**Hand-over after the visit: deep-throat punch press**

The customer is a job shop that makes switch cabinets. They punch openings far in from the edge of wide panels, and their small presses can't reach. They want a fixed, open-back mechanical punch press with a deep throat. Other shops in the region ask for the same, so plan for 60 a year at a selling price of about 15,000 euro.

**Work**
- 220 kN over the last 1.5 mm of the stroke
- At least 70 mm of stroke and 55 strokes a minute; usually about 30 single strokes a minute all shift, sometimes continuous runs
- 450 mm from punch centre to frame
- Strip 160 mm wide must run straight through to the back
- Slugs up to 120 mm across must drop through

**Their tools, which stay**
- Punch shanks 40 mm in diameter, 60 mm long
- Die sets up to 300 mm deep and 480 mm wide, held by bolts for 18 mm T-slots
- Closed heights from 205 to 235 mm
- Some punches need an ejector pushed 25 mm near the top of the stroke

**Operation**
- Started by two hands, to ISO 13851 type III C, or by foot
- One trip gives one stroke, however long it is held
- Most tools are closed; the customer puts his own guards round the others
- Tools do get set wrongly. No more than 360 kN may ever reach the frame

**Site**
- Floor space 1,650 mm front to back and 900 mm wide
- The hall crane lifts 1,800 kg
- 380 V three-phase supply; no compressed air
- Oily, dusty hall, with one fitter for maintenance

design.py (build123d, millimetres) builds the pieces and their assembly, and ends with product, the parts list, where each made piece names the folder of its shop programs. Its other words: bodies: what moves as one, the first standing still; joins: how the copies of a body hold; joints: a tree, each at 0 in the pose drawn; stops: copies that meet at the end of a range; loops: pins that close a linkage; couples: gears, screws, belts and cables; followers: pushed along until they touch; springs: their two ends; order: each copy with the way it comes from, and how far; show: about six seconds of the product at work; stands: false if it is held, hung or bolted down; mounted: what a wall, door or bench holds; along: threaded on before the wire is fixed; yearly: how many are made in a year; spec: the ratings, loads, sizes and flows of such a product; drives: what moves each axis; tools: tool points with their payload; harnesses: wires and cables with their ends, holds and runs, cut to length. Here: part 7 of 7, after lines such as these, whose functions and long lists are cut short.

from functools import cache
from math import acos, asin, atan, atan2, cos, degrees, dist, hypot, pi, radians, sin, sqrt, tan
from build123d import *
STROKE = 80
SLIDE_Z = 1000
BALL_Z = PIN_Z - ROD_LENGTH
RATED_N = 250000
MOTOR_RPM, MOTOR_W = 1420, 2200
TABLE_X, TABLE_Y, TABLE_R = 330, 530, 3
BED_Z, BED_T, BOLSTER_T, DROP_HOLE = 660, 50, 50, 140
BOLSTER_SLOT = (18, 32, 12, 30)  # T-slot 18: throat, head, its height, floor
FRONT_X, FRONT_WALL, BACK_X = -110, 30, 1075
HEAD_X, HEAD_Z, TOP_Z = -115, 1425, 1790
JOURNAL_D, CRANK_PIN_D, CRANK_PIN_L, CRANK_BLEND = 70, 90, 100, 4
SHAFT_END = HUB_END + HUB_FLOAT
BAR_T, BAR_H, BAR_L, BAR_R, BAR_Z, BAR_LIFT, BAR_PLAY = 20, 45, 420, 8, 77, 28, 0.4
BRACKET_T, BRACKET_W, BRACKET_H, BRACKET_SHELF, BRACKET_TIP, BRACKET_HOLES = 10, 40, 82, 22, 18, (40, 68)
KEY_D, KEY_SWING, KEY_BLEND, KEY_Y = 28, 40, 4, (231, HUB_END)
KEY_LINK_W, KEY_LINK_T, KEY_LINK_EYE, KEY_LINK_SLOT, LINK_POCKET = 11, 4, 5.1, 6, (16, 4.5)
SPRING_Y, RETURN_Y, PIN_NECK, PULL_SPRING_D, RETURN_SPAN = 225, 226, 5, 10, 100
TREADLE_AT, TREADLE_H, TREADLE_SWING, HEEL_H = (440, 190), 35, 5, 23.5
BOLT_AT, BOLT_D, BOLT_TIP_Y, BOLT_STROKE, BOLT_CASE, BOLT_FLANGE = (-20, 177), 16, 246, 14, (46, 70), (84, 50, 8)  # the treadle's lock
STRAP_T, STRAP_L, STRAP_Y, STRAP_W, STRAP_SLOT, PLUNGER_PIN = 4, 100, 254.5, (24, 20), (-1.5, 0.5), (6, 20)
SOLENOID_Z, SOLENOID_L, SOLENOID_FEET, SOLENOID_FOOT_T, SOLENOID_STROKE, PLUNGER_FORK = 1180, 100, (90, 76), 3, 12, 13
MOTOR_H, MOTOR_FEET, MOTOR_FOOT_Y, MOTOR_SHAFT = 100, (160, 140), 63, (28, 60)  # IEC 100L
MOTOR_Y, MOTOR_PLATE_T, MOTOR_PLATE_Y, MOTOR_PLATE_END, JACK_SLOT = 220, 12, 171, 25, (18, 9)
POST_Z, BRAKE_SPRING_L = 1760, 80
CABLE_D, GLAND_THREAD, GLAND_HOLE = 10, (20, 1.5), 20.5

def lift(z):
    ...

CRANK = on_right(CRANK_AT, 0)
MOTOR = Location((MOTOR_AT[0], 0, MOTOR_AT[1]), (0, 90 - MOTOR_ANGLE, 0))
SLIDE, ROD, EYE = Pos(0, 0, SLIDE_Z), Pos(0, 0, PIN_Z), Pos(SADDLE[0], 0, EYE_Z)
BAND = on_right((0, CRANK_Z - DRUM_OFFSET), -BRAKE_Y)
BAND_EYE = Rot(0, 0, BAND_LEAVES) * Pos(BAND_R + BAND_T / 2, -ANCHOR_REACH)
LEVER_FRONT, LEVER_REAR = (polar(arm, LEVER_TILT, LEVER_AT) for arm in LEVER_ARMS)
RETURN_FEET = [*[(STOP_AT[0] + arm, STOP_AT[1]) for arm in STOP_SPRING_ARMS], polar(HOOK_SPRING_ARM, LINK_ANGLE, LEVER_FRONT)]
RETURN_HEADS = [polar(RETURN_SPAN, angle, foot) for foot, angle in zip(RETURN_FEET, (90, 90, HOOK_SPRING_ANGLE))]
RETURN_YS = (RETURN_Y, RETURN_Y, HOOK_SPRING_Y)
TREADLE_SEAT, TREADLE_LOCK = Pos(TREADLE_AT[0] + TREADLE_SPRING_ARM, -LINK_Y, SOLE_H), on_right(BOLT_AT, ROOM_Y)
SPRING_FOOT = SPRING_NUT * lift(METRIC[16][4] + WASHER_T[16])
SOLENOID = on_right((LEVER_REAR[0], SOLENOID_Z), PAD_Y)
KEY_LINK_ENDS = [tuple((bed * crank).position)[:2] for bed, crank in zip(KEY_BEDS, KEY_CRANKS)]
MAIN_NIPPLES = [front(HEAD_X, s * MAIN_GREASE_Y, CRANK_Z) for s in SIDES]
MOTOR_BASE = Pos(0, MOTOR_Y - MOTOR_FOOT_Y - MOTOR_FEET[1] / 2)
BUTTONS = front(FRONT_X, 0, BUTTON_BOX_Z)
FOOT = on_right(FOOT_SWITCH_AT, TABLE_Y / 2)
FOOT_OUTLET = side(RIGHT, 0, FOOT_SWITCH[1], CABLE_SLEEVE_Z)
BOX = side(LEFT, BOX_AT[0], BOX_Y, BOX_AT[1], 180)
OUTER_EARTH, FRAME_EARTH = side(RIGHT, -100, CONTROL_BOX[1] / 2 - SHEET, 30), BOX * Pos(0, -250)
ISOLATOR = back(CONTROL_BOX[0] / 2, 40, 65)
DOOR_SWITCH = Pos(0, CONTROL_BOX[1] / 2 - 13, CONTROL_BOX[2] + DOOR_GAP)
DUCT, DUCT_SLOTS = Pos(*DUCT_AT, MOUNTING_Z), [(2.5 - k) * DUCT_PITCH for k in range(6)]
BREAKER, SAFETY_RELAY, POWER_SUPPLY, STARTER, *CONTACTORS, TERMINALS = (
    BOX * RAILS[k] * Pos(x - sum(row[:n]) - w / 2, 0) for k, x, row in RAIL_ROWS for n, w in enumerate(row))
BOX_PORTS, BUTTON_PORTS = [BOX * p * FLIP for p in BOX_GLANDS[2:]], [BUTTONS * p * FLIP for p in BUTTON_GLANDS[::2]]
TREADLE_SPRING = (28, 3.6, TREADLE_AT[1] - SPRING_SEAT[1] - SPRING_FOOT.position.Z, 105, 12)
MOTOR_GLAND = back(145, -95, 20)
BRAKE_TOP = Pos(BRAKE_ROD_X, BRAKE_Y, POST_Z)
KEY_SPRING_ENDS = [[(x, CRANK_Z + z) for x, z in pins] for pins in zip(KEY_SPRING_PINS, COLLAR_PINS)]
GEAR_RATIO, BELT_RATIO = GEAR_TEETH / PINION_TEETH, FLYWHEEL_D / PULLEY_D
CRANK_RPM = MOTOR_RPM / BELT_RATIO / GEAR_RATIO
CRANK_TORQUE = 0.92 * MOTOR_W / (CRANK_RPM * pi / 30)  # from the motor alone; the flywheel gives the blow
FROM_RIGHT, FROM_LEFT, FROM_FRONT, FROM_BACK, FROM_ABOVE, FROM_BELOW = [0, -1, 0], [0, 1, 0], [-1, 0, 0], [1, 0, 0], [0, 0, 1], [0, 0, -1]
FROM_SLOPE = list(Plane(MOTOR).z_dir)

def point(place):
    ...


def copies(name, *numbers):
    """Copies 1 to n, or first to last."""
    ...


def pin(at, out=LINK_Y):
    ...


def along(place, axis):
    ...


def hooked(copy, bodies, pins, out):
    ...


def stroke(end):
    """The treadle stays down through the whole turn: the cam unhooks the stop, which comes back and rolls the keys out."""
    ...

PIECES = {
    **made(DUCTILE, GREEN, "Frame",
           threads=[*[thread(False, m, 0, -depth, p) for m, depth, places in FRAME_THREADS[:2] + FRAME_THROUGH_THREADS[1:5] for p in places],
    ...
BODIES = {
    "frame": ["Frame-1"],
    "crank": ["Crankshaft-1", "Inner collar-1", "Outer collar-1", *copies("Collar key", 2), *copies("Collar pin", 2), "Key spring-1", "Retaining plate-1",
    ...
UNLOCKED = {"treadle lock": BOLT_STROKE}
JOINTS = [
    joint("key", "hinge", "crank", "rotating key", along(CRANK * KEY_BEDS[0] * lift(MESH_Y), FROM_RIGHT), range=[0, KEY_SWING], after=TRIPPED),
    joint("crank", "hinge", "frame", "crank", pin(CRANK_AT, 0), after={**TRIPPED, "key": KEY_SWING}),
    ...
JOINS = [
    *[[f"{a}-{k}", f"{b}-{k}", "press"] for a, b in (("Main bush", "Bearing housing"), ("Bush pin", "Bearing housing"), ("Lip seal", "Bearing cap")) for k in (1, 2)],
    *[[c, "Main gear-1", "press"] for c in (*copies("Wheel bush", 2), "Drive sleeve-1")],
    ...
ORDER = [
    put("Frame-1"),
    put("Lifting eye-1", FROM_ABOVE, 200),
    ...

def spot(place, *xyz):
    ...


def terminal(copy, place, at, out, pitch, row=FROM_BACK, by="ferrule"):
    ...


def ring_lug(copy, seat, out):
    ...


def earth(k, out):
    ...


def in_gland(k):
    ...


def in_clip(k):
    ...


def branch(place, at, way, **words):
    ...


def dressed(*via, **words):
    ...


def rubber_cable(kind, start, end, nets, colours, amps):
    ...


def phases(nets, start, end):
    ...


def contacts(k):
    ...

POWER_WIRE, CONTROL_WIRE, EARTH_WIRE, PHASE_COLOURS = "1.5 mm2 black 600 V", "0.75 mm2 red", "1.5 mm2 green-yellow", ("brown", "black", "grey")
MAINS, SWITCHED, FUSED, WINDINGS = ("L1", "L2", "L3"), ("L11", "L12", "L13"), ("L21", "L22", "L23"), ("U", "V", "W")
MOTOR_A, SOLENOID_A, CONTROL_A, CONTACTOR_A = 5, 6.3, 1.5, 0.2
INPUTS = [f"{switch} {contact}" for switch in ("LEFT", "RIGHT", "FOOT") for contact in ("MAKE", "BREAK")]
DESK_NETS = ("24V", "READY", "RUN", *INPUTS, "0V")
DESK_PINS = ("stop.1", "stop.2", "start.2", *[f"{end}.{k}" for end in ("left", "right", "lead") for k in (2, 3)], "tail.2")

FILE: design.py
# Supplies: 3 x 380 V 6 A and earth from the works, by the supply cable, isolator and circuit breaker; 24 V DC 10 A, fused 2 A for the controls and 8 A for the solenoid
# The 0 V side is earthed, so that a core chafed to earth blows the fuse; the two earth terminals also bond rail and mounting plate
# The power supply's case has an earth wire and a stud of its own
# Motor, 380 V 5 A: contactor and thermal relay of the starter; motor cable
# Door switch, 24 V: opens the controls' feed with the control box, which drops starter, safety relay, solenoid contactors and treadle lock; wires in the box
# Emergency stop, 24 V: drops the same, but a stroke once begun runs to the top; button cable
# Start button, 24 V: closes the starter, which then holds itself; button cable
# Selector, 24 V: once the starter holds, feeds either both hand buttons, or the foot switch and the treadle lock; button cable
# Hand buttons and foot switch, 24 V: each has a make and a break contact on inputs of their own, so that the safety relay finds a stuck contact or crossed cores;
#   it asks for both hands within 0.5 s, and for both to be let go before the next stroke; button cable, foot cable
# Solenoid contactors, 24 V 0.2 A each: one on each output of the safety relay, which gives no pulse until both mirror contacts have closed; wires in the box
# Solenoid, 24 V 6.3 A: both contactors in series, one pulse of 0.5 s a stroke; solenoid cable
# Treadle lock, 24 V 0.8 A: without current its bolt stands under the treadle, or waits on the flag until the treadle is up; its knob draws it for setting; lock cable
HARNESSES = [
    {"name": "Supply", "after": "Isolator handle-1",
     "ends": {"works": {"by": "open", "at": [BACK_X - 20, 320, CABLE_D / 2 + 0.5], "out": FROM_FRONT},
              "strip": branch(BOX, (120, -190, 65), FROM_ABOVE, by="strip"),
              "in": terminal("Isolator-1", BOX * ISOLATOR, (-25, 0, -30), FROM_BELOW, 12), "pe": earth(1, FROM_FRONT)},
     "holds": {"gland": in_gland(1)},
     "runs": [["works", 860, [860, 320, 20], [735, 310, 140], "gland", 29, "strip"], dressed("strip", 0, "in"),
              dressed("strip", 0, spot(BOX, 124, -165, 85), spot(BOX, 140, -95, 100), spot(BOX, 143, -60, 60), spot(BOX, 143, -95, 22), spot(BOX, 140, -150, 12), "pe")],
     "cables": [rubber_cable("4x1.5", "works", "strip", MAINS, PHASE_COLOURS, MOTOR_A)],
     "wires": [*phases(MAINS, "strip", "in"), ["PE", "strip.4", "pe.1", EARTH_WIRE]]},
    {"name": "Feeder", "after": "Isolator handle-1",
     "ends": {"out": terminal("Isolator-1", BOX * ISOLATOR, (25, 0, -30), FROM_ABOVE, 12), "in": terminal("Circuit breaker-1", BREAKER, (0, 40, 35), FROM_ABOVE, 18)},
     "runs": [dressed("out", 0, spot(BOX, 130, 185, 60), spot(BOX, 90, 197, 52), spot(BOX, 50, 190, 47), "in", cover="ties")],
     "wires": phases(SWITCHED, "out", "in")},

    {"name": "Motor", "after": "Foot switch-1",
     "ends": {"out": terminal("Motor starter-1", STARTER, (5.6, -78, 45), FROM_BELOW, 11.25), "pe": earth(2, FROM_FRONT),
              "strip": branch(BOX, (60, -192, 65), FROM_ABOVE, by="strip"),
              "motor": terminal("Motor case-1", MOTOR * Pos(0, MOTOR_Y) * MOTOR_GLAND, (0, 0, 18), list(Plane(MOTOR).x_dir), 3.2, FROM_LEFT, "screw")},
     "holds": {"gland": in_gland(2), **{f"clip {k}": in_clip(k) for k in (1, 2, 3)}},
     "runs": [["motor", 350, [950, 170, 1440], [1020, 213, 1330], "clip 1", 321, "clip 2", 321, "clip 3", 425, [990, 230, 540], [820, 270, 540], "gland", 27, "strip"],
              dressed("strip", 0, "out"), dressed("strip", 0, spot(BOX, 56, -165, 45), spot(BOX, 52, -158, 15), "pe")],
     "cables": [rubber_cable("4x1.5", "strip", "motor", WINDINGS, PHASE_COLOURS, MOTOR_A)],
     "wires": [*phases(WINDINGS, "out", "strip"), ["PE", "strip.4", "pe.1", EARTH_WIRE]]},
    {"name": "Solenoid", "after": "Foot switch-1",
     "ends": {"strip": branch(BOX, (-85, -170, 14), FROM_LEFT, by="strip"), "x": terminal("Terminal strip-1", TERMINALS, (-28.6, -31, 28), FROM_BELOW, 5.2),
              "coil": terminal("Solenoid-1", SOLENOID, (10, SOLENOID_L, 52), FROM_ABOVE, 3.2, by="screw")},
     "holds": {"gland": in_gland(5), "wall": in_gland(8), "clip 4": in_clip(4), "clip 5": in_clip(5)},
     "runs": [["coil", 120, [575, -270, 1335], "wall", 570, [600, 20, 1350], [740, 170, 1240], "clip 5", 345, [830, 130, 1030],
               "clip 4", 275, [925, 105, 760], "gland", 48, "strip"],
              dressed("strip", 0, spot(BOX, -87, -160, 38), "x")],
     "cables": [rubber_cable("3x1.5", "strip", "coil", ("COIL", "0V"), ("brown", "blue"), SOLENOID_A)],
     "wires": [["COIL", "x.1", "strip.1", "1.5 mm2 brown", SOLENOID_A], ["0V", "x.2", "strip.2", "1.5 mm2 blue", SOLENOID_A], ["PE", "x.3", "strip.3", EARTH_WIRE]]},
    {"name": "Controls", "after": "Foot switch-1",
     "ends": {"x": terminal("Terminal strip-1", TERMINALS, (7.8, -31, 28), FROM_BELOW, 5.2), "box": branch(BOX, (-30, -170, 14), FROM_LEFT, by="strip"),
              "desk": branch(BUTTONS, (-110, 0, 11), FROM_FRONT, by="strip"), "lead": branch(BUTTONS, (119, -29, 28), FROM_ABOVE, by="strip"),
              "tail": branch(BUTTON_PORTS[1], (0, 0, 8), FROM_FRONT, by="strip"),
              **{n: contacts(k) for k, n in enumerate(("left", "right", "start", "stop", "mode"), 1)}, "pe": earth(6, FROM_LEFT),
              "foot": terminal("Foot switch-1", FOOT * FOOT_OUTLET, (0, 0, 0), FROM_BELOW, 3.2, by="screw"),
              "lock": terminal("Treadle lock-1", TREADLE_LOCK, (0, BOLT_CASE[0] / 2, -30), FROM_ABOVE, 3.2, by="screw")},
     "holds": {**{f"gland {k}": in_gland(k) for k in (3, 4, 6, 7)}, **{f"clip {k}": in_clip(k) for k in (6, 7, 8)},
               **{n: branch(BUTTONS, (x, 0, 25), FROM_RIGHT) for n, x in zip("abcd", (-85, -12, 32, 95))}},
     "runs": [dressed("x", 0, spot(BOX, -34, -160, 38), "box"),
              ["box", 48, "gland 4", 375, [860, 105, 650], [790, 170, 510], "clip 6", 372, "clip 7", 435, [115, 110, 550], "gland 6", 50, "desk"],
              dressed("desk", 0, "a", 0, "b", 0, "c", 0, "d", 0, "lead"),
              *[dressed(a, 0, b) for a, b in (("desk", "left"), ("a", "stop"), ("b", "start"), ("c", "mode"), ("d", "right"), ("c", "pe"), ("d", "tail"))],
              ["tail", 47, "gland 7", 240, [-15, -140, 520], "clip 8", 190, "lock"],
              ["lead", 21, "gland 3", 1040, [-135, -205, 370], [-128, -258, 265], [-125, -282, 165], [-125, -305, 85], [-183, -290, 48],
               [-255, -280, 60], [-228, -287, 120], [-180, -287, 190], [-140, -287, 292], "foot"]],
     "cables": [rubber_cable("11x0.75", "box", "desk", DESK_NETS, ["black"] * len(DESK_NETS), CONTROL_A),
                rubber_cable("4x1.5", "lead", "foot", ("FOOT", *INPUTS[4:]), PHASE_COLOURS, 0.1),
                rubber_cable("3x1.5", "tail", "lock", ("FOOT", "0V"), ("brown", "blue"), 0.8)],
     "wires": [*[[net, a, b, "0.75 mm2 black", CONTROL_A] for k, (net, end) in enumerate(zip(DESK_NETS, DESK_PINS), 1) for a, b in ((f"x.{k}", f"box.{k}"), (f"desk.{k}", end))],
               *[["PE", a, b, "0.75 mm2 green-yellow"] for a, b in (("x.11", "box.11"), ("desk.11", "pe.1"))],
               ["READY", "stop.2", "start.1", CONTROL_WIRE], ["RUN", "start.2", "mode.1", CONTROL_WIRE], ["HANDS", "mode.2", "right.1", CONTROL_WIRE],
               ["HANDS", "mode.2", "left.1", CONTROL_WIRE],
               *[wire for end, last in (("lead", 4), ("tail", 3)) for wire in (["FOOT", "mode.3", f"{end}.1", "1.5 mm2 brown"], ["PE", "pe.1", f"{end}.{last}", EARTH_WIRE])]]},
    {"name": "Mounting plate", "after": "Isolator handle-1",
     "ends": {"fuse": terminal("Circuit breaker-1", BREAKER, (0, -40, 35), FROM_BELOW, 18), "line": terminal("Motor starter-1", STARTER, (5.6, 38, 50), FROM_ABOVE, 11.25),
              "hold": terminal("Motor starter-1", STARTER, (-8, 38, 16), FROM_ABOVE, 8),
              **{f"k{k}": terminal(f"Solenoid contactor-{k}", p, (0, 35, 28), FROM_ABOVE, 11.25) for k, p in enumerate(CONTACTORS, 1)},  # pole, mirror contact, coil
              "relay": terminal("Safety relay-1", SAFETY_RELAY, (0, -40, 28), FROM_BELOW, 5),
              "supply": terminal("Power supply-1", POWER_SUPPLY, (0, -40, 28), FROM_BELOW, 8), "x": terminal("Terminal strip-1", TERMINALS, (0, 31, 28), FROM_ABOVE, 5.2),
              "door": terminal("Door switch-1", BOX * DOOR_SWITCH, (0, 0, -55), FROM_RIGHT, 10), "pe": earth(3, FROM_ABOVE), "case": earth(5, FROM_BELOW)},
     "holds": {n: branch(BOX * DUCT, (x, 0, 24), FROM_BACK) for n, x in zip("abcde", DUCT_SLOTS)},
     "runs": [dressed("fuse", 0, "line"), *[dressed(end, 0, spot(BOX * DUCT, 95, 0, z), "a") for end, z in (("fuse", 24), ("hold", 16))],
              *[dressed(a, 0, b, **{"in": "Wiring duct-1"}) for a, b in zip("abcd", "bcde")],
              *[dressed(a, 0, spot(BOX * DUCT, x, y, 26), b) for a, x, y, b in zip("abcde", DUCT_SLOTS, (-20, 20, -20, 20, -20), ("k1", "relay", "k2", "supply", "x"))],
              *[dressed("e", 0, spot(BOX * DUCT, -100, y, 20), end) for end, y in (("pe", -5), ("case", 5))],
              dressed("e", 0, spot(BOX, -128, 40, 45), spot(BOX, -120, 175, 45), spot(BOX, -20, 197, 45), "door", cover="ties")],
     "wires": [*phases(FUSED, "fuse", "line"), ["L22", "fuse.2", "supply.1", POWER_WIRE, 0.8], ["L23", "fuse.3", "supply.2", POWER_WIRE, 0.8],
               *[[net, a, b, CONTROL_WIRE, CONTROL_A] for net, a, b in (("SECONDARY", "supply.4", "door.1"), ("24V", "door.2", "x.1"), ("READY", "x.2", "hold.1"),
                   ("RUN", "x.3", "hold.2"), ("RUN", "hold.2", "k1.2"), ("RUN", "k1.2", "relay.1"), ("0V", "supply.5", "relay.8"), ("0V", "relay.8", "hold.3"),
                   ("0V", "hold.3", "k1.4"), ("0V", "k1.4", "k2.4"), ("0V", "k2.4", "x.10"))],
               *[[f"TRIP {k}", f"relay.{k + 8}", f"k{k}.3", CONTROL_WIRE, CONTACTOR_A] for k in (1, 2)], ["FEEDBACK", "k2.2", "relay.11", CONTROL_WIRE],
               *[[net, f"x.{k + 4}", f"relay.{k + 2}", CONTROL_WIRE] for k, net in enumerate(INPUTS)],
               *[[net, a, b, "1.5 mm2 red", SOLENOID_A] for net, a, b in (("POWER", "supply.6", "k1.1"), ("COIL", "k2.1", "x.12"), ("0V", "x.13", "supply.7"))],
               ["PE", "supply.3", "case.1", EARTH_WIRE], ["0V>PE", "supply.5", "x.14", EARTH_WIRE], ["PE", "x.11", "pe.1", EARTH_WIRE], ["PE", "x.14", "pe.1", EARTH_WIRE]]},
    {"name": "Contactor links", "after": "Isolator handle-1",
     "ends": {f"k{k}": terminal(f"Solenoid contactor-{k}", p, (11.25, -35, 42), FROM_BELOW, 11.25) for k, p in enumerate(CONTACTORS, 1)},
     "runs": [dressed("k1", 0, *[spot(p, 11.25, -75, 42) for p in CONTACTORS], "k2")],
     "wires": [["SERIES", "k1.1", "k2.1", "1.5 mm2 red", SOLENOID_A], ["MIRROR", "k1.2", "k2.2", CONTROL_WIRE]]},
    {"name": "Door bond", "after": "Isolator handle-1",
     "ends": {"box": earth(4, FROM_ABOVE), "door": earth(7, FROM_BELOW)},
     "runs": [["box", 265, spot(BOX, -141, -75, 60), spot(BOX, -135, -40, 110), "door"]],
     "wires": [["PE", "box.1", "door.1", "2.5 mm2 green-yellow flex"]]},
    {"name": "Frame bond", "after": "Isolator handle-1",
     "ends": {"box": earth(8, FROM_FRONT), "frame": ring_lug("Frame earth bolt-1", FRAME_EARTH, FROM_BACK)},
     "runs": [dressed("box", 0, "frame")],
     "wires": [["PE", "box.1", "frame.1", "4 mm2 green-yellow flex"]]},
]

product = {
    "name": "Deep-throat open-back mechanical punch press, 250 kN",
    "yearly": 60,
    "pieces": PIECES,
    "bodies": BODIES,
    "joins": JOINS,
    "joints": JOINTS,
    "stops": [
        {"joint": "treadle", "at": 0, "between": ["Treadle-1", "Frame-1"]},
        {"joint": "treadle", "at": TREADLE_SWING, "between": ["Treadle-1", "Frame-1"]},
        {"joint": "key", "at": 0, "between": ["Key tail-1", "Inner collar-1"]},
        {"joint": "key", "at": KEY_SWING, "between": ["Key tail-1", "Inner collar-1"]},
        {"joint": "knockout", "at": 0, "between": ["Knockout bar-1", "Slide-1"]},
        {"joint": "knockout", "at": BAR_LIFT, "between": ["Knockout bar-1", "Slide-1"]},
    ],
    "loops": [
        {"between": ["ball screw", "slide"], "type": "ball", **pin((0, BALL_Z), 0)},
        {"between": ["trip rod", "side lever"], **pin(LEVER_REAR)},
        {"between": ["plunger", "trip rod"], "type": "slot", "along": FROM_BACK, **pin(LEVER_REAR, STRAP_Y)},
        {"between": ["key link", "second key"], **along(CRANK * Pos(*KEY_LINK_ENDS[1], SHAFT_END + KEY_LINK_T / 2), FROM_RIGHT)},
        {"between": ["band eye", "frame"], **along(BAND * BAND_EYE, FROM_RIGHT)},
        {"between": ["brake rod", "frame"], "type": "slot", "along": FROM_ABOVE, **along(BRAKE_TOP * lift(-BRACKET_SHELF / 2), FROM_RIGHT)},
    ],
    "followers": [
        {"joint": "clutch stop", "between": ["Link screw-2", "Stop link-1"], "toward": -1},
        {"joint": "stop link", "between": ["Stop link-1", "Inner collar-1", "Link screw-2"], "toward": 1},
    ],
    "couples": [
        # The gear drives the crank only while the key is turned in, and idles on between strokes
        {"follows": "main gear", "drive": "crank", "ratio": 1, "between": ["Drive sleeve-1", "Rotating key-1"]},
        {"follows": "flywheel", "drive": "main gear", "ratio": -GEAR_RATIO, "between": ["Pinion-1", "Main gear-1"]},
        {"follows": "motor", "drive": "flywheel", "between": ["Motor pulley-1", "Flywheel-1"], "belt": "V-belt-2"},
    ],
    "springs": [
        *[hooked(c, (body, "crank"), ends, SPRING_Y) for c, body, ends in zip(("Key spring-1", "Second spring-1"), ("rotating key", "second key"), KEY_SPRING_ENDS)],
        *[hooked(c, (body, "frame"), ends, y)
          for c, body, y, *ends in zip(copies("Return spring", 3), ("clutch stop", "clutch stop", "stop link"), RETURN_YS, RETURN_FEET, RETURN_HEADS)],
        {"copy": "Treadle spring-1", "from": ["frame", point(SPRING_FOOT)], "to": ["treadle", point(SPRING_FOOT * lift(TREADLE_SPRING[2]))]},
        {"copy": "Brake spring-1", "from": ["frame", point(BRAKE_TOP)], "to": ["brake rod", point(BRAKE_TOP * lift(BRAKE_SPRING_L))]},
    ],
    "drives": [
        {"joint": "crank", "by": ["Motor case-1", "Motor shaft-1"], "rated": round(CRANK_TORQUE), "peak": round(2.2 * CRANK_TORQUE), "speed": round(6 * CRANK_RPM),
         "brake": True},
    ],
    "tools": [{"on": "Slide-1", "at": [0, 0, SLIDE_Z], "payload_kg": 40}, {"on": "Bolster-1", "at": [0, 0, BED_Z + BOLSTER_T], "payload_kg": 150}],
    "stands": False,
    "mounted": ["Frame-1"],
    "order": ORDER,
    "harnesses": HARNESSES,
    "show": [{"move": {"selector": 90}, "seconds": 0.4}, {"move": UNLOCKED, "seconds": 0.2}, *stroke(360), *stroke(720)],
    "spec": {
        "size": [1450, None, 1960],
        "grams": 1470000,
        "volts": 380,
        "watts": MOTOR_W,
        "mates": [["Bolster-1", "T-slot 18", [0, -TABLE_Y / 2, BED_Z + BOLSTER_T - BOLSTER_SLOT[3] + BOLSTER_SLOT[2]], FROM_RIGHT],
                  ["Frame-1", "T-slot 16", [0, -230, BED_Z], FROM_ABOVE],
                  ["Motor plate-1", "IEC 100L base", point(MOTOR * MOTOR_BASE * lift(-MOTOR_H)), FROM_SLOPE],
                  ["Motor pulley-1", "keyed hub 28"], ["Button panel-1", "22 hole"]],
        "work": [{"drive": "crank", "by": "motor", "out": "slide", "travel": STROKE}, {"drive": "treadle", "by": "foot", "out": "clutch stop", "travel": 3.5}],
        # The flywheel gives the rated force over the last 2 of the stroke
        "loads": [{"on": "Slide-1", "newtons": RATED_N, "way": FROM_ABOVE, "at": point(SLIDE)},
                  {"on": "Bolster-1", "newtons": RATED_N, "way": FROM_BELOW, "at": [0, 0, BED_Z + BOLSTER_T]},
                  {"joint": "treadle", "newtons": 400}],
        "flows": [{"of": "grease", "in": point(p * lift(-8)), "out": point(p * lift(HEAD_X + JOURNAL_D / 2 + 3)), "bore": 4} for p in MAIN_NIPPLES],
    },
}
